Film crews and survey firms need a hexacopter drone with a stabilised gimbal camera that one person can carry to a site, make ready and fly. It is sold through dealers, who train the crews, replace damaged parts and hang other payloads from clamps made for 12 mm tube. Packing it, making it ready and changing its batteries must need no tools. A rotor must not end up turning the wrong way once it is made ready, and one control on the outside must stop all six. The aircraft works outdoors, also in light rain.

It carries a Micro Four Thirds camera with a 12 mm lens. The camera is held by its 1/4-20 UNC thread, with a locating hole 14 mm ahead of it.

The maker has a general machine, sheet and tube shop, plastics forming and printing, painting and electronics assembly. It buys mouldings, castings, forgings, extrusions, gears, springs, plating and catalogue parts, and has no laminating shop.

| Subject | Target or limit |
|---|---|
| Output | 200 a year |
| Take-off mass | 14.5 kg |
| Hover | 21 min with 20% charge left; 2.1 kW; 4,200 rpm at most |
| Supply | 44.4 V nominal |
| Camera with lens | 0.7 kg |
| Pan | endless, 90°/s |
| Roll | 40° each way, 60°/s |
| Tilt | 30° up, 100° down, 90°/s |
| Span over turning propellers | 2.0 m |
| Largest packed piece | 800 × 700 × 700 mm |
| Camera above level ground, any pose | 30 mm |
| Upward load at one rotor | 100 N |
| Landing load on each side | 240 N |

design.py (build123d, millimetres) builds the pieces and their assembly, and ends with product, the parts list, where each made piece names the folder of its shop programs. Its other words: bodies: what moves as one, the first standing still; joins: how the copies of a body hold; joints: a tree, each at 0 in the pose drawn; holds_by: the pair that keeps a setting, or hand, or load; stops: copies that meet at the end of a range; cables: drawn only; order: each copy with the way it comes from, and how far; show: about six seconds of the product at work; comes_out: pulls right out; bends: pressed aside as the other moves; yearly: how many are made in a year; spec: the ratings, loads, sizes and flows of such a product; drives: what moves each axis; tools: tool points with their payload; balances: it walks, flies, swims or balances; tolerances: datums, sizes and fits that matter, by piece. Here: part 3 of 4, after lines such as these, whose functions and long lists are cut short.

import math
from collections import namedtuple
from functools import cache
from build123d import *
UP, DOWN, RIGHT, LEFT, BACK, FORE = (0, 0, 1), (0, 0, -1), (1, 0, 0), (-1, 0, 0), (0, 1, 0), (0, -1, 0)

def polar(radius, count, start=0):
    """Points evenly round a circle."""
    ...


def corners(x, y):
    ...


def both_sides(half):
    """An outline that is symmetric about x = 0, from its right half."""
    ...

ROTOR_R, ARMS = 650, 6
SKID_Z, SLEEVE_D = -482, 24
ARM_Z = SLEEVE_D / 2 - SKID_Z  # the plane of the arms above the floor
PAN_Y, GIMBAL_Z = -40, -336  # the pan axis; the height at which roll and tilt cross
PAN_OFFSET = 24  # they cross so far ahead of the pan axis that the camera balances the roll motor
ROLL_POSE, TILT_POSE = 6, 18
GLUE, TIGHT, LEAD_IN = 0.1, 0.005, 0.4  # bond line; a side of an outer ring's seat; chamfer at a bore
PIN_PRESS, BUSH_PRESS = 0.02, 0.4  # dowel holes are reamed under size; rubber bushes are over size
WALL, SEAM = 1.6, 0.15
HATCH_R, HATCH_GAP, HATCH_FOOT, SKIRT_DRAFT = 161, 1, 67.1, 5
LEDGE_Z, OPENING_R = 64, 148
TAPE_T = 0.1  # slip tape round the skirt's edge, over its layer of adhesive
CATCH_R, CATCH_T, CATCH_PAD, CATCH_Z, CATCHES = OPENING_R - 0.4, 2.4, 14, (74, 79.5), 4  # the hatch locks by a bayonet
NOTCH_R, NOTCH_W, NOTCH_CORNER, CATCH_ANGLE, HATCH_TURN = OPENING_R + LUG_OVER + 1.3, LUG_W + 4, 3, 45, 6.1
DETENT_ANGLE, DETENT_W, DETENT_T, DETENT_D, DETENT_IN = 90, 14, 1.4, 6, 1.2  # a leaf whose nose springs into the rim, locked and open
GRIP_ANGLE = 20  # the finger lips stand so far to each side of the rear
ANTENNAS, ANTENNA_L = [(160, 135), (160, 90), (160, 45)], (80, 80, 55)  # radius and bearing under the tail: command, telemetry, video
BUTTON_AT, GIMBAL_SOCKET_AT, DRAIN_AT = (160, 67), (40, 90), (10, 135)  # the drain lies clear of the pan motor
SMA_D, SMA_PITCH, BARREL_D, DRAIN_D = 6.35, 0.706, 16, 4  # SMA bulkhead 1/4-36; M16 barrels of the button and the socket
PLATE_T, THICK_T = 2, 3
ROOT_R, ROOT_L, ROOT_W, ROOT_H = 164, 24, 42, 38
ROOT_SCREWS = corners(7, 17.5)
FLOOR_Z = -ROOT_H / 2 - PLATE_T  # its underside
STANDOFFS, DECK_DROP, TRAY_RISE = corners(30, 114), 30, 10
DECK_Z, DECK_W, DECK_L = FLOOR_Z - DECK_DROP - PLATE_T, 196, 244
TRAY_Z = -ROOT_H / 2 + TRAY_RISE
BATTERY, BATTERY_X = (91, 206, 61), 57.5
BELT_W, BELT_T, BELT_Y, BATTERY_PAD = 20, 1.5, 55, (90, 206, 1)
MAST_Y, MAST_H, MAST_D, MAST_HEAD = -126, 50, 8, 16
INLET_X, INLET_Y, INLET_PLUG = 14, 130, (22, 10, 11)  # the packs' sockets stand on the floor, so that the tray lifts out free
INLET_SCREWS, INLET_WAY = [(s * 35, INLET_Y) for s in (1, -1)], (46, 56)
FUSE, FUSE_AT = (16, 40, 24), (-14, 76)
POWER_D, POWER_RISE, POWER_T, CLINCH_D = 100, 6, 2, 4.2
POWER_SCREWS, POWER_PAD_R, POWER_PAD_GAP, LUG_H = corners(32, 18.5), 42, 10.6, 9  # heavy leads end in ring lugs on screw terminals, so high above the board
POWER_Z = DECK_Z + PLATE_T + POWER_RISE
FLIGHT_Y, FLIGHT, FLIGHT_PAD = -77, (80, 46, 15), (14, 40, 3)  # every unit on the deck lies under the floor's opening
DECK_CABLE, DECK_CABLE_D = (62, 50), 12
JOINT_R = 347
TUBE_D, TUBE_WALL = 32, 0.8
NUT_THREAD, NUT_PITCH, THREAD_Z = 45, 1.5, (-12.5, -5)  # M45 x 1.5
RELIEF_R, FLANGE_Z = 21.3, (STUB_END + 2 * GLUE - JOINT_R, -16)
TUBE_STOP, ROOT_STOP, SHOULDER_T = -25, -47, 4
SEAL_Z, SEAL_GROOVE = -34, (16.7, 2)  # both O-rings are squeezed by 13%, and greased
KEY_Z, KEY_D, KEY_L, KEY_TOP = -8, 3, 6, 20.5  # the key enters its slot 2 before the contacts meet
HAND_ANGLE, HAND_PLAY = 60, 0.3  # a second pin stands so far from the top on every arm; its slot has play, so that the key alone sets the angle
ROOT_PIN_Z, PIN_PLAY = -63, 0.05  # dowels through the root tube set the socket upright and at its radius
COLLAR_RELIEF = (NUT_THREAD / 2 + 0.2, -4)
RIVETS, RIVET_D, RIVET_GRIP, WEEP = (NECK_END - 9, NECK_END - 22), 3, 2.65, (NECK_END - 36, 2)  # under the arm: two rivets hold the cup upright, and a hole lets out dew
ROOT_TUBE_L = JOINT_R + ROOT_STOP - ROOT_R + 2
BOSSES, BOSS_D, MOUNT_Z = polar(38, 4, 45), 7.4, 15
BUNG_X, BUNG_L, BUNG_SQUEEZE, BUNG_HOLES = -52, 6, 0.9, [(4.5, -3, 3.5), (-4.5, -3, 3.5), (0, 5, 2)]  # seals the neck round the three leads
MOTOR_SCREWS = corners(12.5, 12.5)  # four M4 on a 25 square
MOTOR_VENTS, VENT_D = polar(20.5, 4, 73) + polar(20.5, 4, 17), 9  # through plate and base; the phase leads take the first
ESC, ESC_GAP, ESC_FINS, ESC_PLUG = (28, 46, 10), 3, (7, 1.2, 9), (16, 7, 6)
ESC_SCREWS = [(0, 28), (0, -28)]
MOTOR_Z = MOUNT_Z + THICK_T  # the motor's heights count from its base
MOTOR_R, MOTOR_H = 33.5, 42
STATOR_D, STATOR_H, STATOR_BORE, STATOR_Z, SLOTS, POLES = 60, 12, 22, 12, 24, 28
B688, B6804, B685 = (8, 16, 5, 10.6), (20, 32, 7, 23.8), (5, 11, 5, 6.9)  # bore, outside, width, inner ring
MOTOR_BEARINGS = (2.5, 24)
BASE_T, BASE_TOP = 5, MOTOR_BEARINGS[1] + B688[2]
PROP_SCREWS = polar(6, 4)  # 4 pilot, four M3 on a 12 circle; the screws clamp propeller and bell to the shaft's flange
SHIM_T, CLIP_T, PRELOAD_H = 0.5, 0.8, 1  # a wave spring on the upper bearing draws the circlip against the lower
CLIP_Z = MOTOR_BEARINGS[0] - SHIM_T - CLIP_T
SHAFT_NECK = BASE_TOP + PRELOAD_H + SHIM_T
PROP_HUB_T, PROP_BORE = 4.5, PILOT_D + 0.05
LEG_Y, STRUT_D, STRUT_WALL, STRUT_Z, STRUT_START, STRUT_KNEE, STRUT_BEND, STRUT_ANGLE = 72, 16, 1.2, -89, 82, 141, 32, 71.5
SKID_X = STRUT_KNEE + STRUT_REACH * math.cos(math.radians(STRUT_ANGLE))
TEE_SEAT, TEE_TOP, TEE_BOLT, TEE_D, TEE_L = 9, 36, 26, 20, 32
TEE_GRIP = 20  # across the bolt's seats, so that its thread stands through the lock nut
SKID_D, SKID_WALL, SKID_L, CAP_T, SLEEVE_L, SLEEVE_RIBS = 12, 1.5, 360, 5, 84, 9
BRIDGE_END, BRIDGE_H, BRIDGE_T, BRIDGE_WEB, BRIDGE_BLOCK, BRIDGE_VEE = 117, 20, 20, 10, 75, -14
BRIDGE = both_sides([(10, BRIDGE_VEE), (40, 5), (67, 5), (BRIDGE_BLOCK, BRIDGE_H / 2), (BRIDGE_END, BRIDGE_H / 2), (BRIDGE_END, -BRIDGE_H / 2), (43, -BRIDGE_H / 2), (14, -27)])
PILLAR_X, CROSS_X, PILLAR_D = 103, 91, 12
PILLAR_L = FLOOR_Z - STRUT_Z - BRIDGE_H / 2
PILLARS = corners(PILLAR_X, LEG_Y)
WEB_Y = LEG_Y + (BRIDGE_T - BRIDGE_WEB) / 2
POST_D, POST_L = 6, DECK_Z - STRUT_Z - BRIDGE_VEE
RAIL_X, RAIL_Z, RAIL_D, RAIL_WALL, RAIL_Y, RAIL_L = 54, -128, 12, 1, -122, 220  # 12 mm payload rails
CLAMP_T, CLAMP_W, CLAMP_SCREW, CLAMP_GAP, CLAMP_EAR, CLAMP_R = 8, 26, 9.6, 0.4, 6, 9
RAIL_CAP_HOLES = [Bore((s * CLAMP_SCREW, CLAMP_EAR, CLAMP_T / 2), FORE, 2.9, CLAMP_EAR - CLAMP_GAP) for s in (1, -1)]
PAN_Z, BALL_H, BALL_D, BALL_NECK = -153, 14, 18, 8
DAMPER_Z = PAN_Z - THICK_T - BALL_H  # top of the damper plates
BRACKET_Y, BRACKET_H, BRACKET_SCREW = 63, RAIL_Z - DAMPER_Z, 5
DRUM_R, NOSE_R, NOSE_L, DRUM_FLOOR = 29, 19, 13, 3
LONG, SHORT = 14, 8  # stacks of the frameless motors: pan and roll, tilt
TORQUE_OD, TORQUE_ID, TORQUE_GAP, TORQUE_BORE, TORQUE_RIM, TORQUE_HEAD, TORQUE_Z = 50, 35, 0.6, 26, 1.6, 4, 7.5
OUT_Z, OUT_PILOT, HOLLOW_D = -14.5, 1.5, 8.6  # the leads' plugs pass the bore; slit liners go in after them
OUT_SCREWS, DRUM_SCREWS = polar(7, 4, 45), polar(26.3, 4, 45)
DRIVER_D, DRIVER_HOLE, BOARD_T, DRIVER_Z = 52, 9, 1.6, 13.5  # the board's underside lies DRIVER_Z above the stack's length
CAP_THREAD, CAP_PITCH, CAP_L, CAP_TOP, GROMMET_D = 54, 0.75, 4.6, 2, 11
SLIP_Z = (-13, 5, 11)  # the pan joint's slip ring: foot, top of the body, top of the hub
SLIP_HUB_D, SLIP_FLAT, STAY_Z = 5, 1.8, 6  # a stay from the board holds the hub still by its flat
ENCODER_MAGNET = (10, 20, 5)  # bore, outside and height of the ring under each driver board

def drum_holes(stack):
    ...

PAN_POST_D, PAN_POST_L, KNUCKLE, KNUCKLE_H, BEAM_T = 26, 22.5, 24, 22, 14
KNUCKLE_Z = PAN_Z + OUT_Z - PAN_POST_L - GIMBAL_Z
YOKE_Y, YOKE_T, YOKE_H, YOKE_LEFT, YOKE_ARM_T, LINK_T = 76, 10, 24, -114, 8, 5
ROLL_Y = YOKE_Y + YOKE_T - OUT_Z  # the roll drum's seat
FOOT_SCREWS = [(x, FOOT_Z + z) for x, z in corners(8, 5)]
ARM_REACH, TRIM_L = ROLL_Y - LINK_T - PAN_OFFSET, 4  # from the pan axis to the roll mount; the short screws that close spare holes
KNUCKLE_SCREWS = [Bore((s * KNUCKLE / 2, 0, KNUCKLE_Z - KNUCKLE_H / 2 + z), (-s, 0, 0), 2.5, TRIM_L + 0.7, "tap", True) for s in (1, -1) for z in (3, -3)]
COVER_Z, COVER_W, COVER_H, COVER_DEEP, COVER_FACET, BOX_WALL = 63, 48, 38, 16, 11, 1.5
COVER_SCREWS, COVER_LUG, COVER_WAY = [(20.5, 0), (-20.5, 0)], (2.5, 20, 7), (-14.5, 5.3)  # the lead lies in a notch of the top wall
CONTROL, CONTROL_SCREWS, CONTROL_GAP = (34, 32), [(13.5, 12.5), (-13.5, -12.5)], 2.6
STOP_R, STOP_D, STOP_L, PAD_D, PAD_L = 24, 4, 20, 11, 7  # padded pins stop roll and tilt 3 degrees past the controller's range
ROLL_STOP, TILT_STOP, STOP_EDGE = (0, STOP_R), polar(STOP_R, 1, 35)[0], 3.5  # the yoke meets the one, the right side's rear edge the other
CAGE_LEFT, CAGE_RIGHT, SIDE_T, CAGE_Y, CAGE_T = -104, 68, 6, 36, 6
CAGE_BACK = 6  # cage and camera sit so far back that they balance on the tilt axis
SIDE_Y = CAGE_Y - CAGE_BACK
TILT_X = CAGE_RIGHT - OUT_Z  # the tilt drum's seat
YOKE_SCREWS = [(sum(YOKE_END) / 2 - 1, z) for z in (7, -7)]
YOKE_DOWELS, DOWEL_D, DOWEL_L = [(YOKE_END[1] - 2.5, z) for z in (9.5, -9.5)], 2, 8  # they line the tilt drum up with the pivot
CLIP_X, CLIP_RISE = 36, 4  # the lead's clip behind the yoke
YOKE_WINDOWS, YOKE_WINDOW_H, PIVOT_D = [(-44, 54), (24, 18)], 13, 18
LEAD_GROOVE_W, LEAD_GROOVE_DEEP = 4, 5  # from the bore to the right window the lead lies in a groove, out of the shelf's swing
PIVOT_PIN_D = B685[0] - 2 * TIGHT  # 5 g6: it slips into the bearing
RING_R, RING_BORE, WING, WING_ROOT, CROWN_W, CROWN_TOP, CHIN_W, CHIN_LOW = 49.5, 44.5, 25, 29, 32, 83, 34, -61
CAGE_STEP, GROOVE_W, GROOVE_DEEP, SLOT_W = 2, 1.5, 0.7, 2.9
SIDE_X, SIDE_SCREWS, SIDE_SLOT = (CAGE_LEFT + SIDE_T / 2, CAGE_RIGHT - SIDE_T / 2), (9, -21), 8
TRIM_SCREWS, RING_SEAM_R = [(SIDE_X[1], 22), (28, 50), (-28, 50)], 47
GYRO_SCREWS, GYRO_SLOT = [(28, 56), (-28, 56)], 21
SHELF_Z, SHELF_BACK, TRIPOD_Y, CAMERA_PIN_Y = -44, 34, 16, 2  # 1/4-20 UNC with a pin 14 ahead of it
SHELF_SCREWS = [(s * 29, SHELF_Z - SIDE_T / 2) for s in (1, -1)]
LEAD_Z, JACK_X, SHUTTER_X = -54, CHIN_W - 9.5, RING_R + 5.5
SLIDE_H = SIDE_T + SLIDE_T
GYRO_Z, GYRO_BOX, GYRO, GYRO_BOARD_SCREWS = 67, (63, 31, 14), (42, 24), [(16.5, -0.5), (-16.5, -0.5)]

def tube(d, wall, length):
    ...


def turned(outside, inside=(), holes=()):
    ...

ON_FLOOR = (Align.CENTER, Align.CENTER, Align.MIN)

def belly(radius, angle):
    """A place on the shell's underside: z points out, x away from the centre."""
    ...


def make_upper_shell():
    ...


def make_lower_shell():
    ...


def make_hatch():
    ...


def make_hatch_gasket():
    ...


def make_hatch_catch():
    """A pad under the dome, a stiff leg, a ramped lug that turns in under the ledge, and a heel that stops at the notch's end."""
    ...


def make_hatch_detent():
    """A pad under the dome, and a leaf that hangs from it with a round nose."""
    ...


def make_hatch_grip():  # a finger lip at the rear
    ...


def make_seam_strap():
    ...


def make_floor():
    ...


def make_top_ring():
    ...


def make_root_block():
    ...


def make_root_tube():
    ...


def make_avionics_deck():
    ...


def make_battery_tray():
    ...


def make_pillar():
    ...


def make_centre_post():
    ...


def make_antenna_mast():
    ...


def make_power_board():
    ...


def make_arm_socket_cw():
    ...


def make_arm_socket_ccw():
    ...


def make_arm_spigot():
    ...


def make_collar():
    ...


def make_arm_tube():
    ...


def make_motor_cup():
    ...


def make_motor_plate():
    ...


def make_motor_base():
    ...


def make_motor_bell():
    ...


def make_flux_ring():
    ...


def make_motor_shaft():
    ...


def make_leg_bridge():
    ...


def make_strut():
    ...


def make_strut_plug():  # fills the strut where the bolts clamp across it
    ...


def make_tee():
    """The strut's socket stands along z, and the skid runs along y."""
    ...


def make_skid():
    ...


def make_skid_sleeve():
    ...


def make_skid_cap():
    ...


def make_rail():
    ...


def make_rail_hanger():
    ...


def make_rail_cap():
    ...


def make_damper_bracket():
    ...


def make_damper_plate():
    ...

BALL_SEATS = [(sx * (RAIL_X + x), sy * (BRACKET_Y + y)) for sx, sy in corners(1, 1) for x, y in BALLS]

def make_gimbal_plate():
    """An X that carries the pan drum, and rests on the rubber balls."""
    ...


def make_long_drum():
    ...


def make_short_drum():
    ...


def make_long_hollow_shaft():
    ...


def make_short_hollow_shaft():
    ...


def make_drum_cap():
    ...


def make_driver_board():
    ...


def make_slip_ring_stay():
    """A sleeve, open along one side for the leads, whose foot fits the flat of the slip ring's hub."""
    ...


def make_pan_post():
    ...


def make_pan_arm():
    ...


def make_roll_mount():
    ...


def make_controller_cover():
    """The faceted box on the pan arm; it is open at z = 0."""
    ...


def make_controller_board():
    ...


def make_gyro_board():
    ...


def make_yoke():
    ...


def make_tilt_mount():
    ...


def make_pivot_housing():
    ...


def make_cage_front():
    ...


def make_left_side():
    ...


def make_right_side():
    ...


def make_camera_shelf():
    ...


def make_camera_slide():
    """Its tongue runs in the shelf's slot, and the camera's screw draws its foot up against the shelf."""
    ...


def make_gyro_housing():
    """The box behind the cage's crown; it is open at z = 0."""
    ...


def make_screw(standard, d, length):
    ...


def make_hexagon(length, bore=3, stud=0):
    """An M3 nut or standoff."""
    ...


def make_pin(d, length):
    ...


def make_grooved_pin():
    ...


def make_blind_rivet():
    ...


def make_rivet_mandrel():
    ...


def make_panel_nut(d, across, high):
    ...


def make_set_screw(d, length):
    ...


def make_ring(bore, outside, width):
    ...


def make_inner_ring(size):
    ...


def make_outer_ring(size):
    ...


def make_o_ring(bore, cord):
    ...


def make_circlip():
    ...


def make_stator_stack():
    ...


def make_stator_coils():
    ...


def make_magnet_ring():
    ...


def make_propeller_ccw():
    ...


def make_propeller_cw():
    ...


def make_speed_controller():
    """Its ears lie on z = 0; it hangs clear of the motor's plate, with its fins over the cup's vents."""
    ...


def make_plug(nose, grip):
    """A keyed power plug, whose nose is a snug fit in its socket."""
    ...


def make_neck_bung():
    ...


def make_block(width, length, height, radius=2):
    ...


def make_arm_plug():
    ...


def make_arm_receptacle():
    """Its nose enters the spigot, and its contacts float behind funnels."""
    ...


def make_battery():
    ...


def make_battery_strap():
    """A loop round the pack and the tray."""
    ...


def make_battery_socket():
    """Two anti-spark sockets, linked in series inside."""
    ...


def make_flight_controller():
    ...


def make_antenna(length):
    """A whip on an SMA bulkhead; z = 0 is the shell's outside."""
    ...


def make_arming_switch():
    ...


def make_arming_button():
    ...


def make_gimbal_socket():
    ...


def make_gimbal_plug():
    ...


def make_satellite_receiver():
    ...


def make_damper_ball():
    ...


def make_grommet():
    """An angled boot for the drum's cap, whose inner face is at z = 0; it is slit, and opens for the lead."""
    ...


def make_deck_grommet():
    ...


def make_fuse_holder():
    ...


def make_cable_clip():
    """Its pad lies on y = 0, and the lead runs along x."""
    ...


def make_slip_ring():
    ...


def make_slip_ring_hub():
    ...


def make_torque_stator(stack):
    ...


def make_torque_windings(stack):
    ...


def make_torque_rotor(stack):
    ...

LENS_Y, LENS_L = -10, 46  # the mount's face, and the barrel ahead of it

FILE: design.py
def make_camera():
    """A Micro Four Thirds body, looking toward -y."""
    with BuildPart() as camera:
        with Locations((-16, 16, SHELF_Z)):
            Box(132, 40, 80, align=ON_FLOOR)
        fillet(camera.edges().filter_by(Axis.Y), 8)
        with BuildSketch(Plane.XZ.offset(4)):
            with Locations((-66, -5)):
                RectangleRounded(31, 74, 9)
        extrude(amount=25)  # grip
        fillet(camera.edges().group_by(Axis.Y)[0], 7)
        with BuildSketch(Plane.XZ.offset(-42)) as hump:
            Polygon(*both_sides([(29, 33), (17, 53)]), align=None)
            fillet(hump.vertices().group_by(Axis.Y)[-1], 6)
        extrude(amount=56)  # viewfinder
        with Locations((-41, 14, 36), (37, 16, 36)):
            Cylinder(10, 10, align=ON_FLOOR)  # dials
        with Locations((-68, -14, 32)):
            Cylinder(5, 6, align=ON_FLOOR)  # shutter button
        with Locations(Plane.XZ.offset(4)):
            Cylinder(32.5, -LENS_Y - 4, align=ON_FLOOR)  # lens mount
            with Locations((38, -8, 0)):
                Cylinder(5, 3, align=ON_FLOOR)  # lens release
        with Locations(Plane.XZ.offset(-LENS_Y)):
            add(turned([(31.5, 0), (31.5, 27), (30, 29)]))  # the lens's focus ring
        with Locations((0, TRIPOD_Y, SHELF_Z)):
            Cylinder(3.175, 7, align=ON_FLOOR, mode=Mode.SUBTRACT)
        with Locations((0, CAMERA_PIN_Y, SHELF_Z)):
            Cylinder(1.6, 5, align=ON_FLOOR, mode=Mode.SUBTRACT)
    return camera.part


def make_lens_barrel():
    outside = [(27, 29), (27, 35), (26, 35), (26, 36), (27, 36), (27, 41), (24.5, 42), (24.5, LENS_L)]
    return turned(outside, [(0, 40), (15, 40), (15, 42), (18, 43), (18, 44), (22, 44), (22, LENS_L)])


def make_lens_glass():
    with BuildPart() as glass:
        with BuildSketch(Plane.XZ):
            with BuildLine():
                Polyline((0, 44.5), (0, 40), (15, 40), (15, 42))
                TangentArc((0, 44.5), (15, 42), tangent=(1, 0))
            make_face()
        revolve(axis=Axis.Z)
    return glass.part


def make_camera_screw():
    return turned([(2.6, -14), (3.175, -13.4), (3.175, 0), (6, 0), (6, 2.5), (5, 3.5)])


def make_shutter_lead():
    """A moulded tail that is bonded into the cage, an inline plug, a loop round the tilt drum, and an angled plug that hangs free."""
    socket, tip, heading = Vector(CHIN_W, -SIDE_Y - CAGE_T / 2, LEAD_Z), Vector(103, -19, 43), Vector(0.7, 0.2, 0.7)
    loop = Edge.make_spline([socket + Vector(40, 0, 0), Vector(91, -33, -40), Vector(95, -35, 0), Vector(97, -25, 32), tip], [Vector(RIGHT), heading])
    with BuildPart() as lead:
        sweep(Face(Wire.make_circle(1.5, Plane(loop @ 0, z_dir=RIGHT))), path=Wire([loop]))
        with Locations(Plane(socket, z_dir=RIGHT)):
            add(turned([(1.7, -7), (1.7, 0), (2.5, 0), (2.5, 6), (4, 6), (4, 20), (4.5, 20), (4.5, 30), (3.8, 30), (3.8, 43)]))
        with Locations(Plane(tip, z_dir=heading)):
            add(turned([(2.8, -2), (4.5, 7), (4.5, 12), (3.5, 13)]))
        with Locations(Plane(tip + heading * 9, z_dir=(0.55, 0, -0.8))):
            add(turned([(3.8, 0), (3.8, 9), (3, 10)]))
    return lead.part


# ================================================================ places
AIR = Pos(0, 0, ARM_Z)
ARM = [AIR * Rot(0, 0, 360 / ARMS * k) for k in range(ARMS)]
SHOULDERS = [arm * Plane.YZ.offset(JOINT_R).location for arm in ARM]
HAND = [180 * (k % 2) for k in range(ARMS)]  # clockwise arms have the key on top, the others below; the second pin keeps a swapped arm out
COUPLING = [shoulder * Rot(0, 0, turn) for shoulder, turn in zip(SHOULDERS, HAND)]
CUP = [arm * Pos(ROTOR_R, 0, 0) for arm in ARM]
MOTOR = [cup * Pos(0, 0, MOTOR_Z) for cup in CUP]
ROTOR = [motor * Rot(0, 0, 90) for motor in MOTOR]  # the blades stand square to the arms
FLIP, ALONG_X, ALONG_Y, FACING = Rot(180, 0, 0), Rot(0, 90, 0), Rot(-90, 0, 0), Rot(90, 0, 0)
ENDS = [AIR, AIR * Rot(0, 0, 180)]  # front, rear
BRIDGES = [end * Pos(0, -LEG_Y, STRUT_Z) for end in ENDS]
LEGS = [end * Pos(0, y, 0) for end in ENDS for y in (-LEG_Y, LEG_Y)]
TEES = [leg * Pos(SKID_X, 0, SKID_Z) * Rot(0, STRUT_ANGLE - 90, 0) for leg in LEGS]
SKID_ENDS = [end * Pos(x, 0, SKID_Z) * FACING for end in ENDS for x in (SKID_X, -SKID_X)]
HANGERS = [AIR * Pos(x, y + CLAMP_T / 2, RAIL_Z) * FACING for x, y in corners(RAIL_X, WEB_Y)]
BRACKETS = [AIR * Pos(x, PAN_Y + y, RAIL_Z) * Rot(0, 0, 0 if y > 0 else 180) * ALONG_Y * Pos(0, 0, -CLAMP_T / 2) for x, y in corners(RAIL_X, BRACKET_Y)]
RAIL_CAPS = [place * Rot(0, 0, 180) for place in HANGERS + BRACKETS]
DAMPERS = [AIR * Pos(x, PAN_Y + y, DAMPER_Z - THICK_T) * Rot(0, 0, 0 if y > 0 else 180) for x, y in corners(RAIL_X, BRACKET_Y)]
PANNED = AIR * Pos(0, PAN_Y - PAN_OFFSET, GIMBAL_Z)
PAN_ARM = PANNED * Pos(0, PAN_OFFSET, 0)
ROLLED = PANNED * Rot(0, -ROLL_POSE, 0)
TILTED = ROLLED * Rot(-TILT_POSE, 0, 0)
CRADLE = TILTED * Pos(0, CAGE_BACK, 0)
SEATS = [Pos(0, PAN_OFFSET, PAN_Z - GIMBAL_Z), Pos(0, ROLL_Y, 0) * ALONG_Y, Pos(TILT_X, 0, 0) * ALONG_X]
DRUMS = [link * seat for link, seat in zip((PANNED, PANNED, ROLLED), SEATS)]
OUTPUTS = [link * seat for link, seat in zip((PANNED, ROLLED, TILTED), SEATS)]
STACKS = (LONG, LONG, SHORT)
BOOTS = [place * Pos(0, 0, DRIVER_Z + stack + BOARD_T + CAP_L) * Rot(0, 0, turn) for place, stack, turn in zip(DRUMS, STACKS, (0, 180, 0))]
JOINT_BEARINGS = (DRUM_FLOOR - B6804[2], -NOSE_L)
ROLL_MOUNT = PANNED * Pos(0, ROLL_Y, 0) * FACING
COVER = ROLL_MOUNT * Pos(0, COVER_Z, LINK_T)
TILT_MOUNT = ROLLED * Plane.YZ.offset(TILT_X - LINK_T).location
STOPS = [ROLL_MOUNT * Pos(*ROLL_STOP), TILT_MOUNT * Pos(*TILT_STOP, LINK_T) * FLIP]
BUSH_L, LINER_L = 4.5, 24
LINERS = [PAN_ARM * Pos(0, 0, KNUCKLE_Z - KNUCKLE_H), OUTPUTS[1] * Pos(0, 0, OUT_Z - YOKE_T + LEAD_GROOVE_DEEP), OUTPUTS[2] * Pos(0, 0, OUT_Z - SIDE_T)]
PIVOT = Pos(YOKE_LEFT, 0, 0) * ALONG_X
CAGE = CRADLE * Pos(0, -CAGE_Y, 0) * FACING
GYRO_PLACE = CAGE * Pos(0, GYRO_Z, 0)
LENS = CRADLE * Pos(0, LENS_Y, 0) * FACING
DECK = AIR * Pos(0, 0, DECK_Z + PLATE_T)
TRAY = AIR * Pos(0, 0, TRAY_Z + PLATE_T)
INLET = AIR * Pos(0, INLET_Y, FLOOR_Z + PLATE_T + POWER_RISE)
REGULATORS, RADIOS = [(-68, 33), (-68, -33), (72, 24)], [(-75, 11), (-75, -11), (69, -14)]
REGULATOR, RADIO, VIDEO = (40, 20, 10), (38, 20, 10), (34, 48, 13)
WHIPS = [AIR * belly(*spot) for spot in ANTENNAS]
BUTTON, GIMBAL_SOCKET = AIR * belly(*BUTTON_AT), AIR * belly(*GIMBAL_SOCKET_AT)
GIMBAL_PLUG = GIMBAL_SOCKET * Rot(0, 0, 70)
behind = lambda place, dish: place * Pos(0, 0, -WALL - dish) * FLIP  # a nut's corners bear on the hollow side of the shell


def each(places, *steps):
    """Every place, taken on by every step."""
    return [place * step for place in places for step in steps]


def at(points, z=0):
    return [Pos(x, y, z) for x, y in points]


if __name__ == "__main__":
    cap_screw = lambda d, length: make_screw("ISO4762", d, length)
    button = lambda d, length: make_screw("ISO7380", d, length)
    tapping = lambda d, length: make_screw("TAPPING", d, length)
    lay = lambda piece, places: [place * piece for place in places]
    assembly = Compound(children=[
        AIR * make_lower_shell(),  # Lower shell-1
        AIR * make_upper_shell(),  # Upper shell-1
        *lay(make_seam_strap(), each(ARM, Rot(0, 0, 180 / ARMS))),  # Seam strap
        AIR * make_hatch(),  # Hatch-1
        AIR * Pos(0, 0, LEDGE_Z) * make_hatch_gasket(),  # Hatch gasket-1
        AIR * Pos(0, 0, HATCH_FOOT - GLUE - TAPE_T) * tube(2 * HATCH_R, WALL, TAPE_T),  # Slip tape-1
        *lay(make_hatch_catch(), [AIR * Rot(0, 0, CATCH_ANGLE + 360 / CATCHES * k) for k in range(CATCHES)]),  # Hatch catch
        AIR * Rot(0, 0, DETENT_ANGLE) * make_hatch_detent(),  # Hatch detent-1
        *lay(make_hatch_grip(), each([AIR], Rot(0, 0, GRIP_ANGLE), Rot(0, 0, -GRIP_ANGLE))),  # Hatch grip
        WHIPS[0] * make_antenna(ANTENNA_L[0]),  # Command antenna-1
        WHIPS[1] * make_antenna(ANTENNA_L[1]),  # Telemetry antenna-1
        WHIPS[2] * make_antenna(ANTENNA_L[2]),  # Video antenna-1
        *lay(make_panel_nut(SMA_D, 8, 2), [behind(place, 0.03) for place in WHIPS]),  # Antenna nut
        BUTTON * make_arming_switch(),  # Arming switch-1
        BUTTON * make_arming_button(),  # Arming button-1
        behind(BUTTON, 0.2) * make_panel_nut(BARREL_D, 18, 3),  # Arming switch nut-1
        GIMBAL_SOCKET * make_gimbal_socket(),  # Gimbal socket-1
        behind(GIMBAL_SOCKET, 0.27) * make_panel_nut(BARREL_D, 19, 3),  # Gimbal socket nut-1
        GIMBAL_PLUG * make_gimbal_plug(),  # Gimbal plug-1
        AIR * Pos(0, 0, FLOOR_Z) * make_floor(),  # Floor-1
        AIR * Pos(0, 0, ROOT_H / 2) * make_top_ring(),  # Top ring-1
        *lay(make_root_block(), each(ARM, Pos(ROOT_R + ROOT_L / 2, 0, 0))),  # Root block
        *lay(button(3, 8), each(each([arm * side for side in (FLIP, Pos()) for arm in ARM], Pos(ROOT_R + ROOT_L / 2, 0, 0)), *at(ROOT_SCREWS, -FLOOR_Z))),  # Root screw, thread lock
        *lay(make_root_tube(), each(SHOULDERS, Pos(0, 0, ROOT_STOP - ROOT_TUBE_L))),  # Root tube
        *lay(make_pin(KEY_D, KEY_L), each(COUPLING, Pos(0, KEY_TOP, ROOT_PIN_Z) * FACING) + each(ARM, Pos(ROOT_R + ROOT_L / 2, 0, ROOT_H / 2) * FLIP)),  # Root pin
        *lay(make_arm_socket_cw(), COUPLING[0::2]),  # Arm socket CW
        *lay(make_arm_socket_ccw(), COUPLING[1::2]),  # Arm socket CCW
        *lay(make_arm_receptacle(), COUPLING),  # Arm receptacle
        *lay(make_o_ring(2 * RELIEF_R, 2), each(COUPLING, Pos(0, 0, THREAD_Z[0] - 1.2))),  # Collar O-ring
        *lay(make_pillar(), each([AIR], *at(PILLARS, FLOOR_Z - PILLAR_L))),  # Pillar
        *lay(button(5, 12), each([AIR], *at(PILLARS, FLOOR_Z + PLATE_T))),  # Pillar screw, thread lock
        *lay(make_hexagon(DECK_DROP), each([DECK], *at(STANDOFFS))),  # Deck standoff
        *lay(make_hexagon(TRAY_RISE, stud=8), each([AIR], *at(STANDOFFS, FLOOR_Z + PLATE_T))),  # Tray standoff
        AIR * Pos(0, 0, DECK_Z) * make_avionics_deck(),  # Avionics deck-1
        *lay(button(3, 8), each([DECK], *[p * FLIP for p in at(STANDOFFS, -PLATE_T)], *at([(0, -WEB_Y), (0, WEB_Y)]))),  # Deck screw, thread lock
        *lay(make_ring(3, CLINCH_D, PLATE_T + POWER_RISE), each([DECK], *at(POWER_SCREWS, -PLATE_T)) + each([AIR], *at(INLET_SCREWS, FLOOR_Z))),  # Board standoff
        AIR * Pos(0, 0, POWER_Z) * make_power_board(),  # Power board-1
        *lay(button(3, 8), each([AIR], *at(POWER_SCREWS, POWER_Z + POWER_T))),  # Board screw, thread lock
        DECK * Pos(*DECK_CABLE) * make_deck_grommet(),  # Deck grommet-1
        DECK * Pos(*FUSE_AT) * make_fuse_holder(),  # Main fuse-1
        *lay(make_block(*FLIGHT_PAD), each([DECK], *at([(28, FLIGHT_Y), (-28, FLIGHT_Y)]))),  # Damping pad
        DECK * Pos(0, FLIGHT_Y, FLIGHT_PAD[2]) * make_flight_controller(),  # Flight controller-1
        *lay(make_block(*REGULATOR), each([DECK], *at(REGULATORS[:2]))),  # Avionics regulator
        DECK * Pos(*REGULATORS[2]) * make_block(*REGULATOR),  # Gimbal regulator-1
        DECK * Pos(*RADIOS[0]) * make_block(*RADIO),  # Command receiver-1
        DECK * Pos(*RADIOS[1]) * make_block(*RADIO),  # Telemetry radio-1
        DECK * Pos(*RADIOS[2]) * make_block(*VIDEO),  # Video transmitter-1
        AIR * Pos(0, 0, TRAY_Z) * make_battery_tray(),  # Battery tray-1
        *lay(button(3, 8), each([TRAY], *at(STANDOFFS), Pos(0, MAST_Y, -PLATE_T) * FLIP)),  # Tray screw, thread lock
        TRAY * Pos(0, MAST_Y, 0) * make_antenna_mast(),  # Antenna mast-1
        TRAY * Pos(0, MAST_Y, MAST_H) * make_satellite_receiver(),  # Satellite receiver-1
        INLET * make_battery_socket(),  # Battery socket-1
        *lay(button(3, 10), each([INLET], *[Pos(x, 0, 4) for x, y in INLET_SCREWS])),  # Socket screw, thread lock
        *lay(make_block(*BATTERY_PAD), each([TRAY], *at(polar(BATTERY_X, 2)))),  # Battery pad
        *lay(make_battery(), each([TRAY], *at(polar(BATTERY_X, 2), BATTERY_PAD[2]))),  # Battery
        *lay(make_battery_strap(), each([TRAY], *at(corners(BATTERY_X, BELT_Y)))),  # Battery strap
        *lay(make_plug(INLET_PLUG, 14), each([INLET], Pos(INLET_X, 0, 9), Pos(-INLET_X, 0, 9))),  # Battery plug
        *lay(make_arm_spigot(), COUPLING),  # Arm spigot
        *lay(make_arm_plug(), COUPLING),  # Arm plug
        *lay(make_o_ring(2 * SEAL_GROOVE[0], 1.5), each(COUPLING, Pos(0, 0, SEAL_Z))),  # Spigot O-ring
        *lay(make_pin(KEY_D, KEY_L), each(COUPLING, Pos(0, KEY_TOP, KEY_Z) * FACING)),  # Key pin
        *lay(make_pin(KEY_D, KEY_L), each(SHOULDERS, Rot(0, 0, HAND_ANGLE) * Pos(0, KEY_TOP, KEY_Z) * FACING)),  # Hand pin
        *lay(make_collar(), SHOULDERS),  # Collar
        *lay(make_arm_tube(), each(SHOULDERS, Pos(0, 0, TUBE_STOP))),  # Arm tube
        *lay(make_motor_cup(), CUP),  # Motor cup
        *lay(make_neck_bung(), each(CUP, Plane.YZ.offset(BUNG_X).location)),  # Neck bung
        *lay(make_blind_rivet(), each(CUP, *[Pos(x, 0, -TUBE_D / 2) * FLIP for x in RIVETS])),  # Cup rivet
        *lay(make_rivet_mandrel(), each(CUP, *[Pos(x, 0, -TUBE_D / 2) * FLIP for x in RIVETS])),  # Cup rivet mandrel
        *lay(make_motor_plate(), each(CUP, Pos(0, 0, MOUNT_Z))),  # Motor plate
        *lay(tapping(2.9, 13), each(MOTOR, *at(BOSSES))),  # Plate screw
        *lay(make_speed_controller(), each(CUP, Pos(0, 0, MOUNT_Z))),  # Speed controller
        *lay(make_plug(ESC_PLUG, 9), each(CUP, Pos(0, 0, MOUNT_Z - ESC_GAP - ESC[2] / 2) * Plane.YZ.offset(ESC[0] / 2 - ESC_PLUG[2]).location)),  # Controller plug
        *lay(button(3, 8), each(CUP, *[p * FLIP for p in at(ESC_SCREWS, MOUNT_Z - 5)])),  # Controller screw, thread lock
        *lay(button(4, 8), each(CUP, *[p * FLIP for p in at(MOTOR_SCREWS, MOUNT_Z)])),  # Motor screw, thread lock
        *lay(make_motor_base(), MOTOR),  # Motor base
        *lay(make_ring(6.9, VENT_D + BUSH_PRESS, BASE_T + THICK_T), each(MOTOR, Pos(*MOTOR_VENTS[0], -THICK_T))),  # Phase bush
        *lay(make_stator_stack(), each(MOTOR, Pos(0, 0, STATOR_Z))),  # Motor stator
        *lay(make_stator_coils(), each(MOTOR, Pos(0, 0, STATOR_Z))),  # Motor windings
        *lay(make_outer_ring(B688), each(MOTOR, *[Pos(0, 0, z) for z in MOTOR_BEARINGS])),  # Motor bearing outer ring
        *lay(make_inner_ring(B688), each(MOTOR, *[Pos(0, 0, z) for z in MOTOR_BEARINGS])),  # Motor bearing inner ring
        *lay(make_motor_shaft(), ROTOR),  # Motor shaft
        *lay(make_motor_bell(), ROTOR),  # Motor bell
        *lay(make_flux_ring(), ROTOR),  # Flux ring
        *lay(make_magnet_ring(), each(ROTOR, Pos(0, 0, STATOR_Z))),  # Motor magnets
        *lay(make_ring(8.05, 10.5, SHIM_T), each(ROTOR, Pos(0, 0, CLIP_Z + CLIP_T), Pos(0, 0, SHAFT_NECK - SHIM_T))),  # Motor shim
        *lay(make_ring(8.1, 10.5, PRELOAD_H), each(ROTOR, Pos(0, 0, BASE_TOP))),  # Motor wave spring
        *lay(make_circlip(), each(ROTOR, Pos(0, 0, CLIP_Z))),  # Motor circlip
        *lay(make_propeller_cw(), each(ROTOR[0::2], Pos(0, 0, MOTOR_H))),  # Propeller CW
        *lay(make_propeller_ccw(), each(ROTOR[1::2], Pos(0, 0, MOTOR_H))),  # Propeller CCW
        *lay(make_ring(3.2, 7, 0.5), each(ROTOR, *at(PROP_SCREWS, MOTOR_H + PROP_HUB_T))),  # Hub washer
        *lay(button(3, 16), each(ROTOR, *at(PROP_SCREWS, MOTOR_H + PROP_HUB_T + 0.5))),  # Hub screw, thread lock
        *lay(make_leg_bridge(), BRIDGES),  # Leg bridge
        *lay(make_centre_post(), each(ENDS, Pos(0, -WEB_Y, DECK_Z - POST_L))),  # Centre post
        *lay(button(3, 20), each(BRIDGES, Pos(0, LEG_Y - WEB_Y, BRIDGE[7][1]) * FLIP)),  # Post screw, thread lock
        *lay(cap_screw(5, 30), each([AIR], *[p * FLIP for p in at(PILLARS, STRUT_Z - BRIDGE_H / 2)])),  # Bridge screw, thread lock
        *lay(make_strut(), each(LEGS, Pos(STRUT_START, 0, STRUT_Z))),  # Strut
        *lay(make_strut_plug(), each(LEGS, Plane.YZ.offset(STRUT_START).location * Pos(0, STRUT_Z, 0))),  # Strut plug
        *lay(cap_screw(3, 25), each(BRIDGES, *[Pos(s * CROSS_X, -BRIDGE_T / 2, 0) * FACING for s in (1, -1)]) + each(TEES, Pos(TEE_GRIP / 2, 0, TEE_BOLT) * ALONG_X)),  # Strut bolt
        *lay(make_hexagon(4), each(BRIDGES, *[Pos(s * CROSS_X, BRIDGE_T / 2, 0) * ALONG_Y for s in (1, -1)]) + each(TEES, Pos(-TEE_GRIP / 2, 0, TEE_BOLT) * Rot(0, -90, 0))),  # Strut nut
        *lay(make_tee(), TEES),  # Tee
        *lay(make_skid(), each(SKID_ENDS[::2], Pos(0, 0, -SKID_L / 2))),  # Skid
        *lay(make_skid_sleeve(), each(SKID_ENDS, Pos(0, 0, SKID_L / 2 - CAP_T - SLEEVE_L))),  # Skid sleeve
        *lay(make_skid_cap(), each(SKID_ENDS, Pos(0, 0, SKID_L / 2 - CAP_T))),  # Skid cap
        *lay(make_rail_hanger(), HANGERS),  # Rail hanger
        *lay(button(4, 20), each([AIR], *at(corners(RAIL_X, WEB_Y), STRUT_Z + BRIDGE[1][1]))),  # Hanger screw, thread lock
        *lay(make_rail(), [AIR * Pos(s * RAIL_X, RAIL_Y, RAIL_Z) * ALONG_Y for s in (1, -1)]),  # Rail
        *lay(make_rail_cap(), RAIL_CAPS),  # Rail cap
        *lay(cap_screw(2.5, 12), each(RAIL_CAPS, *[Pos(*hole.at) * ALONG_Y for hole in RAIL_CAP_HOLES])),  # Clamp screw, thread lock
        *lay(make_damper_bracket(), BRACKETS),  # Damper bracket
        *lay(make_damper_plate(), DAMPERS),  # Damper plate
        *lay(cap_screw(2.5, 8), each(DAMPERS, Pos(BRACKET_SCREW, 0, 0) * FLIP, Pos(-BRACKET_SCREW, 0, 0) * FLIP)),  # Damper screw, thread lock
        *lay(make_damper_ball(), each([AIR * Pos(0, PAN_Y, 0)], *at(BALL_SEATS, DAMPER_Z))),  # Damper ball
        DRUMS[0] * Pos(0, 0, -THICK_T) * make_gimbal_plate(),  # Gimbal plate-1
        *lay(make_long_drum(), DRUMS[:2]),  # Long drum
        DRUMS[2] * make_short_drum(),  # Short drum-1
        *lay(button(2.5, 8), each(DRUMS[:1], *[p * FLIP for p in at(DRUM_SCREWS, -THICK_T)])),  # Pan drum screw, thread lock
        *lay(button(2.5, 10), each(DRUMS[1:], *[p * FLIP for p in at(DRUM_SCREWS, -LINK_T)])),  # Drum screw, thread lock
        *lay(make_torque_stator(LONG), each(DRUMS[:2], Pos(0, 0, TORQUE_Z))),  # Long stator
        *lay(make_torque_windings(LONG), each(DRUMS[:2], Pos(0, 0, TORQUE_Z))),  # Long windings
        *lay(make_torque_rotor(LONG), each(OUTPUTS[:2], Pos(0, 0, TORQUE_Z))),  # Long magnet ring
        DRUMS[2] * Pos(0, 0, TORQUE_Z) * make_torque_stator(SHORT),  # Short stator-1
        DRUMS[2] * Pos(0, 0, TORQUE_Z) * make_torque_windings(SHORT),  # Short windings-1
        OUTPUTS[2] * Pos(0, 0, TORQUE_Z) * make_torque_rotor(SHORT),  # Short magnet ring-1
        *lay(make_long_hollow_shaft(), OUTPUTS[:2]),  # Long hollow shaft
        OUTPUTS[2] * make_short_hollow_shaft(),  # Short hollow shaft-1
        *lay(make_outer_ring(B6804), each(DRUMS, *[Pos(0, 0, z) for z in JOINT_BEARINGS])),  # Joint bearing outer ring
        *lay(make_inner_ring(B6804), each(OUTPUTS, *[Pos(0, 0, z) for z in JOINT_BEARINGS])),  # Joint bearing inner ring
        *lay(make_ring(20.2, 23.6, -NOSE_L - OUT_Z), each(OUTPUTS, Pos(0, 0, OUT_Z))),  # Wave spring
        *lay(make_ring(*ENCODER_MAGNET), [place * Pos(0, 0, TORQUE_Z + stack) for place, stack in zip(OUTPUTS, STACKS)]),  # Encoder magnet
        *lay(make_driver_board(), [place * Pos(0, 0, DRIVER_Z + stack) for place, stack in zip(DRUMS, STACKS)]),  # Driver and encoder board
        *lay(make_grooved_pin(), [place * Pos(*drum_holes(stack)[-1].at) * ALONG_Y for place, stack in zip(DRUMS, STACKS)]),  # Board pin
        *lay(make_drum_cap(), [place * Pos(0, 0, DRIVER_Z + stack + BOARD_T) for place, stack in zip(DRUMS, STACKS)]),  # Drum cap
        *lay(make_grommet(), BOOTS),  # Cap grommet
        ROLL_MOUNT * Pos(0, COVER_Z, 0) * make_ring(5.5, HOLLOW_D + BUSH_PRESS, BUSH_L),  # Cable bush-1
        *lay(make_ring(5.5, HOLLOW_D + BUSH_PRESS, LINER_L), LINERS),  # Cable liner
        OUTPUTS[0] * Pos(0, 0, SLIP_Z[0]) * make_slip_ring(),  # Slip ring-1
        DRUMS[0] * Pos(0, 0, SLIP_Z[0] + 6.05) * make_slip_ring_hub(),  # Slip ring hub-1
        DRUMS[0] * Pos(0, 0, STAY_Z) * make_slip_ring_stay(),  # Slip ring stay-1
        OUTPUTS[0] * Pos(0, 0, OUT_Z) * make_pan_post(),  # Pan post-1
        PAN_ARM * make_pan_arm(),  # Pan arm-1
        *lay(cap_screw(3, 50), each([PAN_ARM], *[p * FLIP for p in at(OUT_SCREWS, KNUCKLE_Z - KNUCKLE_H)])),  # Pan screw, thread lock
        ROLL_MOUNT * make_roll_mount(),  # Roll mount-1
        *lay(button(3, 10), each([ROLL_MOUNT], *[p * FLIP for p in at(FOOT_SCREWS)])),  # Foot screw, thread lock
        COVER * make_controller_cover(),  # Controller cover-1
        COVER * Pos(0, 0, CONTROL_GAP) * make_controller_board(),  # Gimbal controller board-1
        *lay(tapping(2.2, 13), each([COVER], *[p * FLIP for p in at(COVER_SCREWS, -LINK_T)])),  # Cover screw
        *lay(tapping(2.2, 6.5), each([COVER], *[p * FLIP for p in at(CONTROL_SCREWS, CONTROL_GAP)]) + each([GYRO_PLACE], *at(GYRO_BOARD_SCREWS, 6.5 + BOARD_T - GYRO_BOX[2]))),  # Small board screw
        ROLLED * make_yoke(),  # Yoke-1
        ROLLED * Pos(CLIP_X, YOKE_Y + YOKE_T, 0) * make_cable_clip(),  # Cable clip-1
        *lay(button(3, 16), each(OUTPUTS[1:2], *[p * FLIP for p in at(OUT_SCREWS, OUT_Z - YOKE_T)])),  # Yoke screw, thread lock
        TILT_MOUNT * make_tilt_mount(),  # Tilt mount-1
        *lay(make_pin(DOWEL_D, DOWEL_L), each([TILT_MOUNT], *at(YOKE_DOWELS, -DOWEL_L / 2))),  # Yoke dowel
        *lay(make_pin(STOP_D, STOP_L), STOPS),  # Stop pin
        *lay(make_ring(STOP_D - BUSH_PRESS / 2, PAD_D, PAD_L), each(STOPS, Pos(0, 0, STOP_L - PAD_L))),  # Stop buffer
        *lay(button(3, 12), each([TILT_MOUNT], *at(YOKE_SCREWS, LINK_T)) + each(OUTPUTS[2:], *[p * FLIP for p in at(OUT_SCREWS, OUT_Z - SIDE_T)])),  # Tilt screw, thread lock
        ROLLED * PIVOT * make_pivot_housing(),  # Pivot housing-1
        ROLLED * Pos(YOKE_LEFT + YOKE_ARM_T / 2, 0, PIVOT_D / 2 + 3) * make_set_screw(3, 3),  # Pivot set screw, thread lock-1
        ROLLED * PIVOT * Pos(0, 0, YOKE_ARM_T - B685[2]) * make_outer_ring(B685),  # Pivot bearing outer ring-1
        TILTED * PIVOT * Pos(0, 0, YOKE_ARM_T - B685[2]) * make_inner_ring(B685),  # Pivot bearing inner ring-1
        TILTED * Pos(CAGE_LEFT + SIDE_T - 14, 0, 0) * ALONG_X * make_pin(PIVOT_PIN_D, 14),  # Pivot pin-1
        TILTED * Plane.YZ.offset(CAGE_LEFT).location * make_left_side(),  # Left side-1
        TILTED * Plane.YZ.offset(CAGE_RIGHT - SIDE_T).location * make_right_side(),  # Right side-1
        CAGE * make_cage_front(),  # Cage front-1
        *lay(make_ring(2.7, 6, 0.5), each([CAGE], *at([(x, z) for x in SIDE_X for z in SIDE_SCREWS] + GYRO_SCREWS, CAGE_T - CAGE_STEP), *at(SHELF_SCREWS, CAGE_T), *at(TRIM_SCREWS, CAGE_T - CAGE_STEP))),  # Cage washer

        *lay(button(2.5, 10), each([CAGE], *at([(x, z) for x in SIDE_X for z in SIDE_SCREWS], CAGE_T - CAGE_STEP + 0.5))),  # Side screw, thread lock
        *lay(button(2.5, 12), each([CAGE], *at(SHELF_SCREWS, CAGE_T + 0.5))),  # Shelf screw, thread lock
        *lay(button(2.5, TRIM_L), each([PAN_ARM], *[Plane(hole.at, z_dir=-Vector(hole.along)).location for hole in KNUCKLE_SCREWS]) + each([CAGE], *at(TRIM_SCREWS, CAGE_T - CAGE_STEP + 0.5))),  # Trim screw, thread lock
        *lay(tapping(2.2, 9.5), each([CAGE], *at(GYRO_SCREWS, CAGE_T - CAGE_STEP + 0.5))),  # Gyro screw
        GYRO_PLACE * make_gyro_housing(),  # Gyro housing-1
        GYRO_PLACE * Pos(0, 0, 6.5 - GYRO_BOX[2]) * make_gyro_board(),  # Gyro board-1
        CAGE * Pos(SHUTTER_X, 0, CAGE_T - CAGE_STEP) * make_block(10.5, 2 * WING, 2, 1),  # Shutter module-1
        CRADLE * Plane.YZ.offset(CAGE_LEFT + SIDE_T).location * Pos(-15, 0, 0) * make_block(32, 30, 9),  # Video converter-1
        CRADLE * Pos(0, 0, SHELF_Z) * make_camera_shelf(),  # Camera shelf-1
        CRADLE * Pos(0, 0, SHELF_Z) * make_camera_slide(),  # Camera slide-1
        CRADLE * Pos(0, CAMERA_PIN_Y, SHELF_Z - SIDE_T) * make_pin(3, 10),  # Camera pin-1
        CRADLE * Pos(0, TRIPOD_Y, SHELF_Z - SLIDE_H) * FLIP * make_camera_screw(),  # Camera screw-1
        CRADLE * make_camera(),  # Camera-1
        LENS * make_lens_barrel(),  # Lens barrel-1
        LENS * make_lens_glass(),  # Lens glass-1
        TILTED * make_shutter_lead(),  # Shutter lead-1
    ])


# ================================================================ the product
def point(place, x=0, y=0, z=0):
    return [round(v, 3) for v in (place * Pos(x, y, z)).position]


def way(place, x=0, y=0, z=0):
    return [round(v, 5) for v in ((place * Pos(x, y, z)).position - place.position).normalized()]


def some(name, count, first=1):
    return [f"{name}-{first + n}" for n in range(count)]


def of(k, *names, count=1):
    """The copies that belong to arm, leg or joint k."""
    return [copy for name in names for copy in some(name, count, k * count + 1)]


def made(name, material, finish, **more):
    return {name: {"folder": name.lower().replace(" ", "_"), "material": material, "finish": finish, **more}}


def bought(name, what, finish=None, material=None, grams=None, **more):
    return {name: {key: value for key, value in {"bought": what, "finish": finish, "material": material, "grams": grams, **more}.items() if value is not None}}


def thread(male, d, pitch, start, end, x=0, y=0):
    return {"male": male, "d": d, "pitch": pitch, "from": [x, y, start], "to": [x, y, end]}


ALU, HARD, NYLON = "aluminium 6061-T6", "aluminium 7075-T6", "PA6-GF30"
RED, BLACK, GREY, SCREW = "#e3242b paint", "black anodised", "#9496a3 anodised", "blackened steel"
OUTRUNNER = "brushless outrunner motor kit 6012, 170 KV, 44.4 V, 600 W continuous: wound stator and 28 magnets"
TORQUE_LONG, TORQUE_SHORT = "frameless torque motor 50 x 14, bore 26, 24 V, 32 ohm, 0.42 N m", "frameless torque motor 50 x 8, bore 26, 24 V, 32 ohm, 0.25 N m"
SLIP_RING = "capsule slip ring 8.5 x 18, 12 rings of 1.5 A, one way for video"
RIVET, PUSH_BUTTON = "blind rivet 3 x 6, dome, aluminium, grip 1.5 to 3.5", "panel push button 16 mm, latching, flush, 3 A"
CAMERA = "Micro Four Thirds camera with 12 mm lens"
cap_threads = lambda stack: [thread(False, CAP_THREAD, CAP_PITCH, DRIVER_Z + stack + 2.5, DRIVER_Z + stack + BOARD_T + CAP_L + 0.5)]
PIECES = {name: entry for piece in [
    made("Lower shell", "ABS", RED), made("Upper shell", "ABS", RED), made("Hatch", "ABS", RED), made("Seam strap", "ABS", "grey plastic"),
    made("Hatch gasket", "foam", "black rubber"), made("Hatch catch", "ABS", "black plastic"), made("Hatch detent", "PA12", "black plastic", flexible=True), made("Hatch grip", "PA12", RED),
    made("Floor", ALU, BLACK), made("Top ring", ALU, BLACK), made("Avionics deck", ALU, BLACK), made("Battery tray", ALU, BLACK),
    made("Root block", "aluminium 6063-T6", "aluminium"), made("Root tube", ALU, "aluminium"), made("Pillar", ALU, BLACK), made("Antenna mast", ALU, BLACK),
    *[made(f"Arm socket {hand}", ALU, BLACK, threads=[thread(True, NUT_THREAD, NUT_PITCH, *THREAD_Z)]) for hand in ("CW", "CCW")], made("Arm spigot", ALU, BLACK),
    made("Collar", ALU, BLACK, threads=[thread(False, NUT_THREAD, NUT_PITCH, THREAD_Z[0], COLLAR_RELIEF[1])]),
    made("Arm tube", ALU, RED), made("Motor cup", NYLON, RED), made("Motor plate", ALU, "#55555a anodised"),
    made("Motor base", ALU, BLACK), made("Motor bell", HARD, BLACK), made("Flux ring", "mild steel S235", "blackened steel"), made("Motor shaft", "alloy steel 42CrMo4", "blackened steel"),
    made("Leg bridge", ALU, "#6e1820 anodised"), made("Centre post", ALU, "#c8202a anodised"), made("Strut", ALU, BLACK), made("Strut plug", ALU, "aluminium"), made("Tee", "PA12", "black plastic"),
    made("Skid", ALU, BLACK), made("Skid sleeve", "foam", "black rubber"), made("Skid cap", ALU, "#e8505a anodised"),
    made("Rail", ALU, BLACK), made("Rail hanger", ALU, "#55555a anodised"), made("Rail cap", ALU, "#55555a anodised"), made("Damper bracket", ALU, "#55555a anodised"),
    made("Damper plate", ALU, BLACK), made("Gimbal plate", ALU, BLACK),
    made("Long drum", ALU, BLACK, threads=cap_threads(LONG)), made("Short drum", ALU, BLACK, threads=cap_threads(SHORT)),
    made("Drum cap", ALU, BLACK, threads=[thread(True, CAP_THREAD, CAP_PITCH, 0.6, CAP_L + CAP_TOP)]),
    made("Long hollow shaft", HARD, "aluminium"), made("Short hollow shaft", HARD, "aluminium"),
    made("Pan post", ALU, BLACK), made("Pan arm", ALU, "#46464b anodised"), made("Roll mount", ALU, BLACK), made("Controller cover", "PA12", "black plastic"),
    made("Yoke", ALU, BLACK), made("Tilt mount", ALU, BLACK), made("Pivot housing", "free-cutting steel 11SMnPb30", "blackened steel"), made("Slip ring stay", "PA12", "black plastic"),
    made("Cage front", ALU, GREY), made("Left side", ALU, GREY), made("Right side", ALU, GREY), made("Camera shelf", ALU, GREY), made("Camera slide", ALU, GREY), made("Gyro housing", "PA12", "#9496a3 plastic"),
    made("Power board", "FR4", "green"), made("Driver and encoder board", "FR4", "green"), made("Gimbal controller board", "FR4", "green"), made("Gyro board", "FR4", "green"),
    bought("Motor stator", OUTRUNNER, "steel", "laminated silicon steel", 124), bought("Motor windings", OUTRUNNER, "copper", "copper", 60), bought("Motor magnets", OUTRUNNER, "nickel", "neodymium", 26),
    *[bought(f"Propeller {hand}", f"carbon propeller 20 x 7 inch, {hand}, balanced, 4 pilot and four M3 on a 12 circle, 7500 rpm", "#38383a plastic", "carbon laminate", 48) for hand in ("CW", "CCW")],
    bought("Long stator", TORQUE_LONG, "steel", "laminated silicon steel", 69.3), bought("Long windings", TORQUE_LONG, "copper", "copper, potted", 43), bought("Long magnet ring", TORQUE_LONG, "nickel", "steel ring with neodymium magnets", 48.8),
    bought("Short stator", TORQUE_SHORT, "steel", "laminated silicon steel", 39.6), bought("Short windings", TORQUE_SHORT, "copper", "copper, potted", 43), bought("Short magnet ring", TORQUE_SHORT, "nickel", "steel ring with neodymium magnets", 32.5),
    *[bought(f"{name} bearing {ring} ring", f"BEARING {size}") for name, size in (("Motor", 688), ("Joint", 6804), ("Pivot", 685)) for ring in ("inner", "outer")],
    bought("Encoder magnet", "encoder ring magnet 20 x 10 x 5, N35, magnetised across", "nickel", "neodymium", 9),
    bought("Wave spring", "wave spring washer 20.2 x 23.6, free 2.5, fitted 1.5, 40 N", "steel", "stainless spring steel", 0.4),
    bought("Motor wave spring", "wave spring washer 8.1 x 10.5, free 1.8, fitted 1, 15 N", "steel", "stainless spring steel", 0.1),
    bought("Motor shim", "shim ring 8 x 10.5 x 0.5", "steel", "stainless steel", 0.15), bought("Motor circlip", "shaft circlip DIN 471 8 x 0.8, groove 7.6 x 0.9", SCREW, "spring steel", 0.2, flexible=True),
    bought("Speed controller", "brushless speed controller 40 A, 6 to 14 cells, 60 V, potted in a finned case", "#27408b plastic", "circuit board in aluminium case", 52),
    bought("Controller plug", "keyed plug, 2 x 40 A and 2 signal pins, sealed", "black plastic", "nylon, gold-plated brass", 5), bought("Neck bung", "three-hole cable seal 28 x 6", "black rubber", "silicone", 4),
    bought("Cup rivet", RIVET, "aluminium", "aluminium AlMg3.5", 0.13, set=True), bought("Cup rivet mandrel", RIVET, "zinc steel", "mild steel", 0.17, set=True),
    bought("Arm plug", "keyed round connector insert, 2 x 40 A and 4 signal pins", "black plastic", "nylon, gold-plated brass", 12), bought("Arm receptacle", "keyed round connector insert, 2 x 40 A and 4 floating signal sockets", "black plastic", "nylon, gold-plated brass", 10),
    bought("Battery", "lithium polymer battery pack 6S 22.2 V 22 Ah, with thermistor and protection", "#2b2f38 plastic", "lithium polymer", 2460),
    bought("Battery strap", "hook-and-loop battery strap 20 mm", "#b02020 fabric", "fabric webbing", 8, flexible=True),
    bought("Battery socket", "twin anti-spark battery socket in series, 150 A", "yellow plastic", "nylon, gold-plated brass", 36), bought("Battery plug", "anti-spark battery plug, 150 A", "yellow plastic", "nylon, gold-plated brass", 14),
    bought("Flight controller", "flight controller 5 V 3 W with gyros, accelerometers, barometer and a terminated CAN port", "#d8782a plastic", "circuit board in plastic case", 60), bought("Damping pad", "adhesive gel pad 14 x 40 x 3, Shore A 40", "grey rubber", "silicone", 1.5),
    bought("Satellite receiver", "GNSS receiver 5 V with compass", "black plastic", "circuit board in plastic case", 28),
    bought("Arming switch", PUSH_BUTTON, "stainless steel", "stainless steel 304", 13.7, threads=[thread(True, BARREL_D, 1, 0, -15)]), bought("Arming button", PUSH_BUTTON, "stainless steel", "stainless steel 304", 2.3),
    bought("Arming switch nut", "panel nut M16 x 1", "nickel", "brass", 2.4, threads=[thread(False, BARREL_D, 1, 0, 3)]),
    bought("Gimbal socket", "sealed M12 panel socket, 8 pins, 30 V, 2 A a pin", "nickel", "brass", 16, threads=[thread(True, BARREL_D, 1.5, 0, -8), thread(False, 12, 1, 8, 1)]),
    bought("Gimbal socket nut", "panel nut M16 x 1.5", "nickel", "brass", 2.8, threads=[thread(False, BARREL_D, 1.5, 0, 3)]),
    bought("Gimbal plug", "sealed M12 cable plug, angled, 8 pins, 30 V, 2 A a pin", "black plastic", "TPU, brass", 14, threads=[thread(True, 12, 1, 8, 1.2)]),
    *[bought(f"{name} antenna", f"{band} whip antenna on an SMA bulkhead", "black plastic", "TPU, brass", grams, threads=[thread(True, SMA_D, SMA_PITCH, 0, -7)]) for name, band, grams in (("Command", "2.4 GHz", 8), ("Telemetry", "900 MHz", 9), ("Video", "5.8 GHz", 7))],
    bought("Antenna nut", "SMA panel nut 1/4-36", "gold", "brass", 0.4, threads=[thread(False, SMA_D, SMA_PITCH, 0, 2)]),
    bought("Avionics regulator", "step-down regulator module, 60 V to 5 V 3 A", "#3a6ea5 plastic", "potted circuit board", 14), bought("Gimbal regulator", "step-down regulator module, 60 V to 24 V 3 A, current-limited", "#3a6ea5 plastic", "potted circuit board", 18),
    bought("Command receiver", "2.4 GHz command receiver 5 V, serial and PWM outputs", "black plastic", "circuit board in plastic case", 12), bought("Telemetry radio", "900 MHz telemetry radio 5 V", "black plastic", "circuit board in plastic case", 15),
    bought("Video transmitter", "5.8 GHz video transmitter 24 V 5 W", "aluminium", "circuit board in aluminium case", 38),
    bought("Video converter", "HDMI video converter module 5 V", "black plastic", "circuit board in plastic case", 14), bought("Shutter module", "shutter release module 5 V", "#35353a plastic", "potted circuit board", 2),
    bought("Shutter lead", "shutter release lead with straight and angled plug", "black plastic", "PVC, copper", 7),
    bought("Camera", CAMERA, "black plastic", "magnesium, plastic", 630, threads=[thread(False, 6.35, 1.27, SHELF_Z, SHELF_Z + 7, 0, TRIPOD_Y)]),
    bought("Lens barrel", CAMERA, "aluminium", "aluminium", 50), bought("Lens glass", CAMERA, "#0c0c18 plastic", "glass", 10),
    bought("Camera screw", "camera screw 1/4-20 UNC x 14", "steel", "stainless steel", 6, threads=[thread(True, 6.35, 1.27, 0, -14)]),
    bought("Cap grommet", "angled cable grommet for an 11 hole in 2 sheet and a 3 lead, slit", "black rubber", "rubber EPDM", 0.6), bought("Cable bush", "slit cable bush 8.6 x 5.5 x 4.5", "black rubber", "rubber EPDM", 0.2),
    bought("Cable liner", "slit cable sleeve 8.6 x 5.5 x 24", "black rubber", "silicone", 1), bought("Phase bush", "cable bush 9 x 6.9 x 8", "black rubber", "silicone", 0.3), bought("Battery pad", "adhesive anti-slip pad 90 x 206 x 1", "black rubber", "silicone foam", 8),
    bought("Slip tape", "self-adhesive PTFE tape 0.1, etched", "white plastic", "PTFE", 0.5), bought("Deck grommet", "rubber grommet for a 12 mm hole, 12 x 8, 2 mm panel", "black rubber", "rubber EPDM", 0.8),
    bought("Main fuse", "bolt-down fuse 150 A 58 V in a covered holder", "black plastic", "nylon, tinned copper", 24), bought("Cable clip", "adhesive cable clip for 4 mm", "black plastic", "nylon", 0.3),
    bought("Slip ring", SLIP_RING, "black plastic", "plastic, gold-plated rings", 2), bought("Slip ring hub", SLIP_RING, "black plastic", "plastic, gold-plated rings", 0.5),
    bought("Damper ball", "gimbal damper ball 18 x 14, necks 8", "black rubber", "silicone", 2.8),
    bought("Collar O-ring", "ORING 42.6x2"), bought("Spigot O-ring", "ORING 33.4x1.5"), bought("Stop buffer", "rubber buffer sleeve 4 x 11 x 7", "black rubber", "rubber NBR", 0.7),
    bought("Root pin", "ISO2338 3x6"), bought("Yoke dowel", "ISO2338 2x8"), bought("Stop pin", "ISO2338 4x20"), bought("Board pin", "grooved pin 1.4 x 4, round head, steel, ISO 8746", SCREW, "mild steel", 0.065),
    bought("Key pin", "ISO2338 3x6"), bought("Hand pin", "ISO2338 3x6"), bought("Camera pin", "ISO2338 3x10"), bought("Pivot pin", "ground dowel pin 5 g6 x 14", "steel", "stainless steel", 2.1), bought("Pivot set screw, thread lock", "ISO4026 M3x3"),
    bought("Deck standoff", "hexagon standoff M3 x 30, female-female, aluminium", BLACK, "aluminium", 1.7, threads=[thread(False, 3, 0.5, 0, DECK_DROP / 2), thread(False, 3, 0.5, DECK_DROP, DECK_DROP / 2)]),
    bought("Tray standoff", "hexagon standoff M3 x 10, male-female, aluminium", BLACK, "aluminium", 0.7, threads=[thread(True, 3, 0.5, 0, -8), thread(False, 3, 0.5, TRAY_RISE, TRAY_RISE - 7)]),
    bought("Board standoff", "STANDOFF M3x8"), bought("Strut nut", "ISO10511 M3"), bought("Cage washer", "ISO7089 M2.5"),
    *[bought(name, size) for name, size in (("Plate screw", "TAPPING 2.9x13"), ("Cover screw", "TAPPING 2.2x13"), ("Small board screw", "TAPPING 2.2x6.5"), ("Gyro screw", "TAPPING 2.2x9.5"))],
    bought("Strut bolt", "ISO4762 M3x25", SCREW), bought("Hub screw, thread lock", "ISO7380 M3x16", SCREW), bought("Hub washer", "ISO7089 M3", SCREW),
    *[bought(f"{name} screw, thread lock", size) for name, size in (
        ("Root", "ISO7380 M3x8"), ("Pillar", "ISO7380 M5x12"), ("Deck", "ISO7380 M3x8"), ("Tray", "ISO7380 M3x8"), ("Board", "ISO7380 M3x8"), ("Controller", "ISO7380 M3x8"), ("Motor", "ISO7380 M4x8"),
        ("Post", "ISO7380 M3x20"), ("Bridge", "ISO4762 M5x30"), ("Hanger", "ISO7380 M4x20"), ("Clamp", "ISO4762 M2.5x12"), ("Damper", "ISO4762 M2.5x8"), ("Pan drum", "ISO7380 M2.5x8"), ("Drum", "ISO7380 M2.5x10"),
        ("Pan", "ISO4762 M3x50"), ("Foot", "ISO7380 M3x10"), ("Yoke", "ISO7380 M3x16"), ("Tilt", "ISO7380 M3x12"), ("Side", "ISO7380 M2.5x10"), ("Shelf", "ISO7380 M2.5x12"),
        ("Socket", "ISO7380 M3x10"), ("Trim", "ISO7380 M2.5x4"))],
] for name, entry in piece.items()}

locked = lambda name: f"{name} screw, thread lock"
PROPELLERS = [f"Propeller {'CCW' if k % 2 else 'CW'}-{k // 2 + 1}" for k in range(ARMS)]
SOCKETS = [f"Arm socket {'CCW' if k % 2 else 'CW'}-{k // 2 + 1}" for k in range(ARMS)]
AXES = ("pan", "roll", "tilt")
sized = lambda j, name: f"Long {name}-{j + 1}" if j < 2 else f"Short {name}-1"
fixed_half = lambda j: [sized(j, "drum"), sized(j, "stator"), sized(j, "windings"), *of(j, "Joint bearing outer ring", count=2), *of(j, "Driver and encoder board", "Board pin", "Drum cap", "Cap grommet")]
moving_half = lambda j: [sized(j, "hollow shaft"), sized(j, "magnet ring"), *of(j, "Joint bearing inner ring", count=2), *of(j, "Wave spring", "Encoder magnet")]
CAMERA_PARTS = of(0, "Camera", "Lens barrel", "Lens glass")
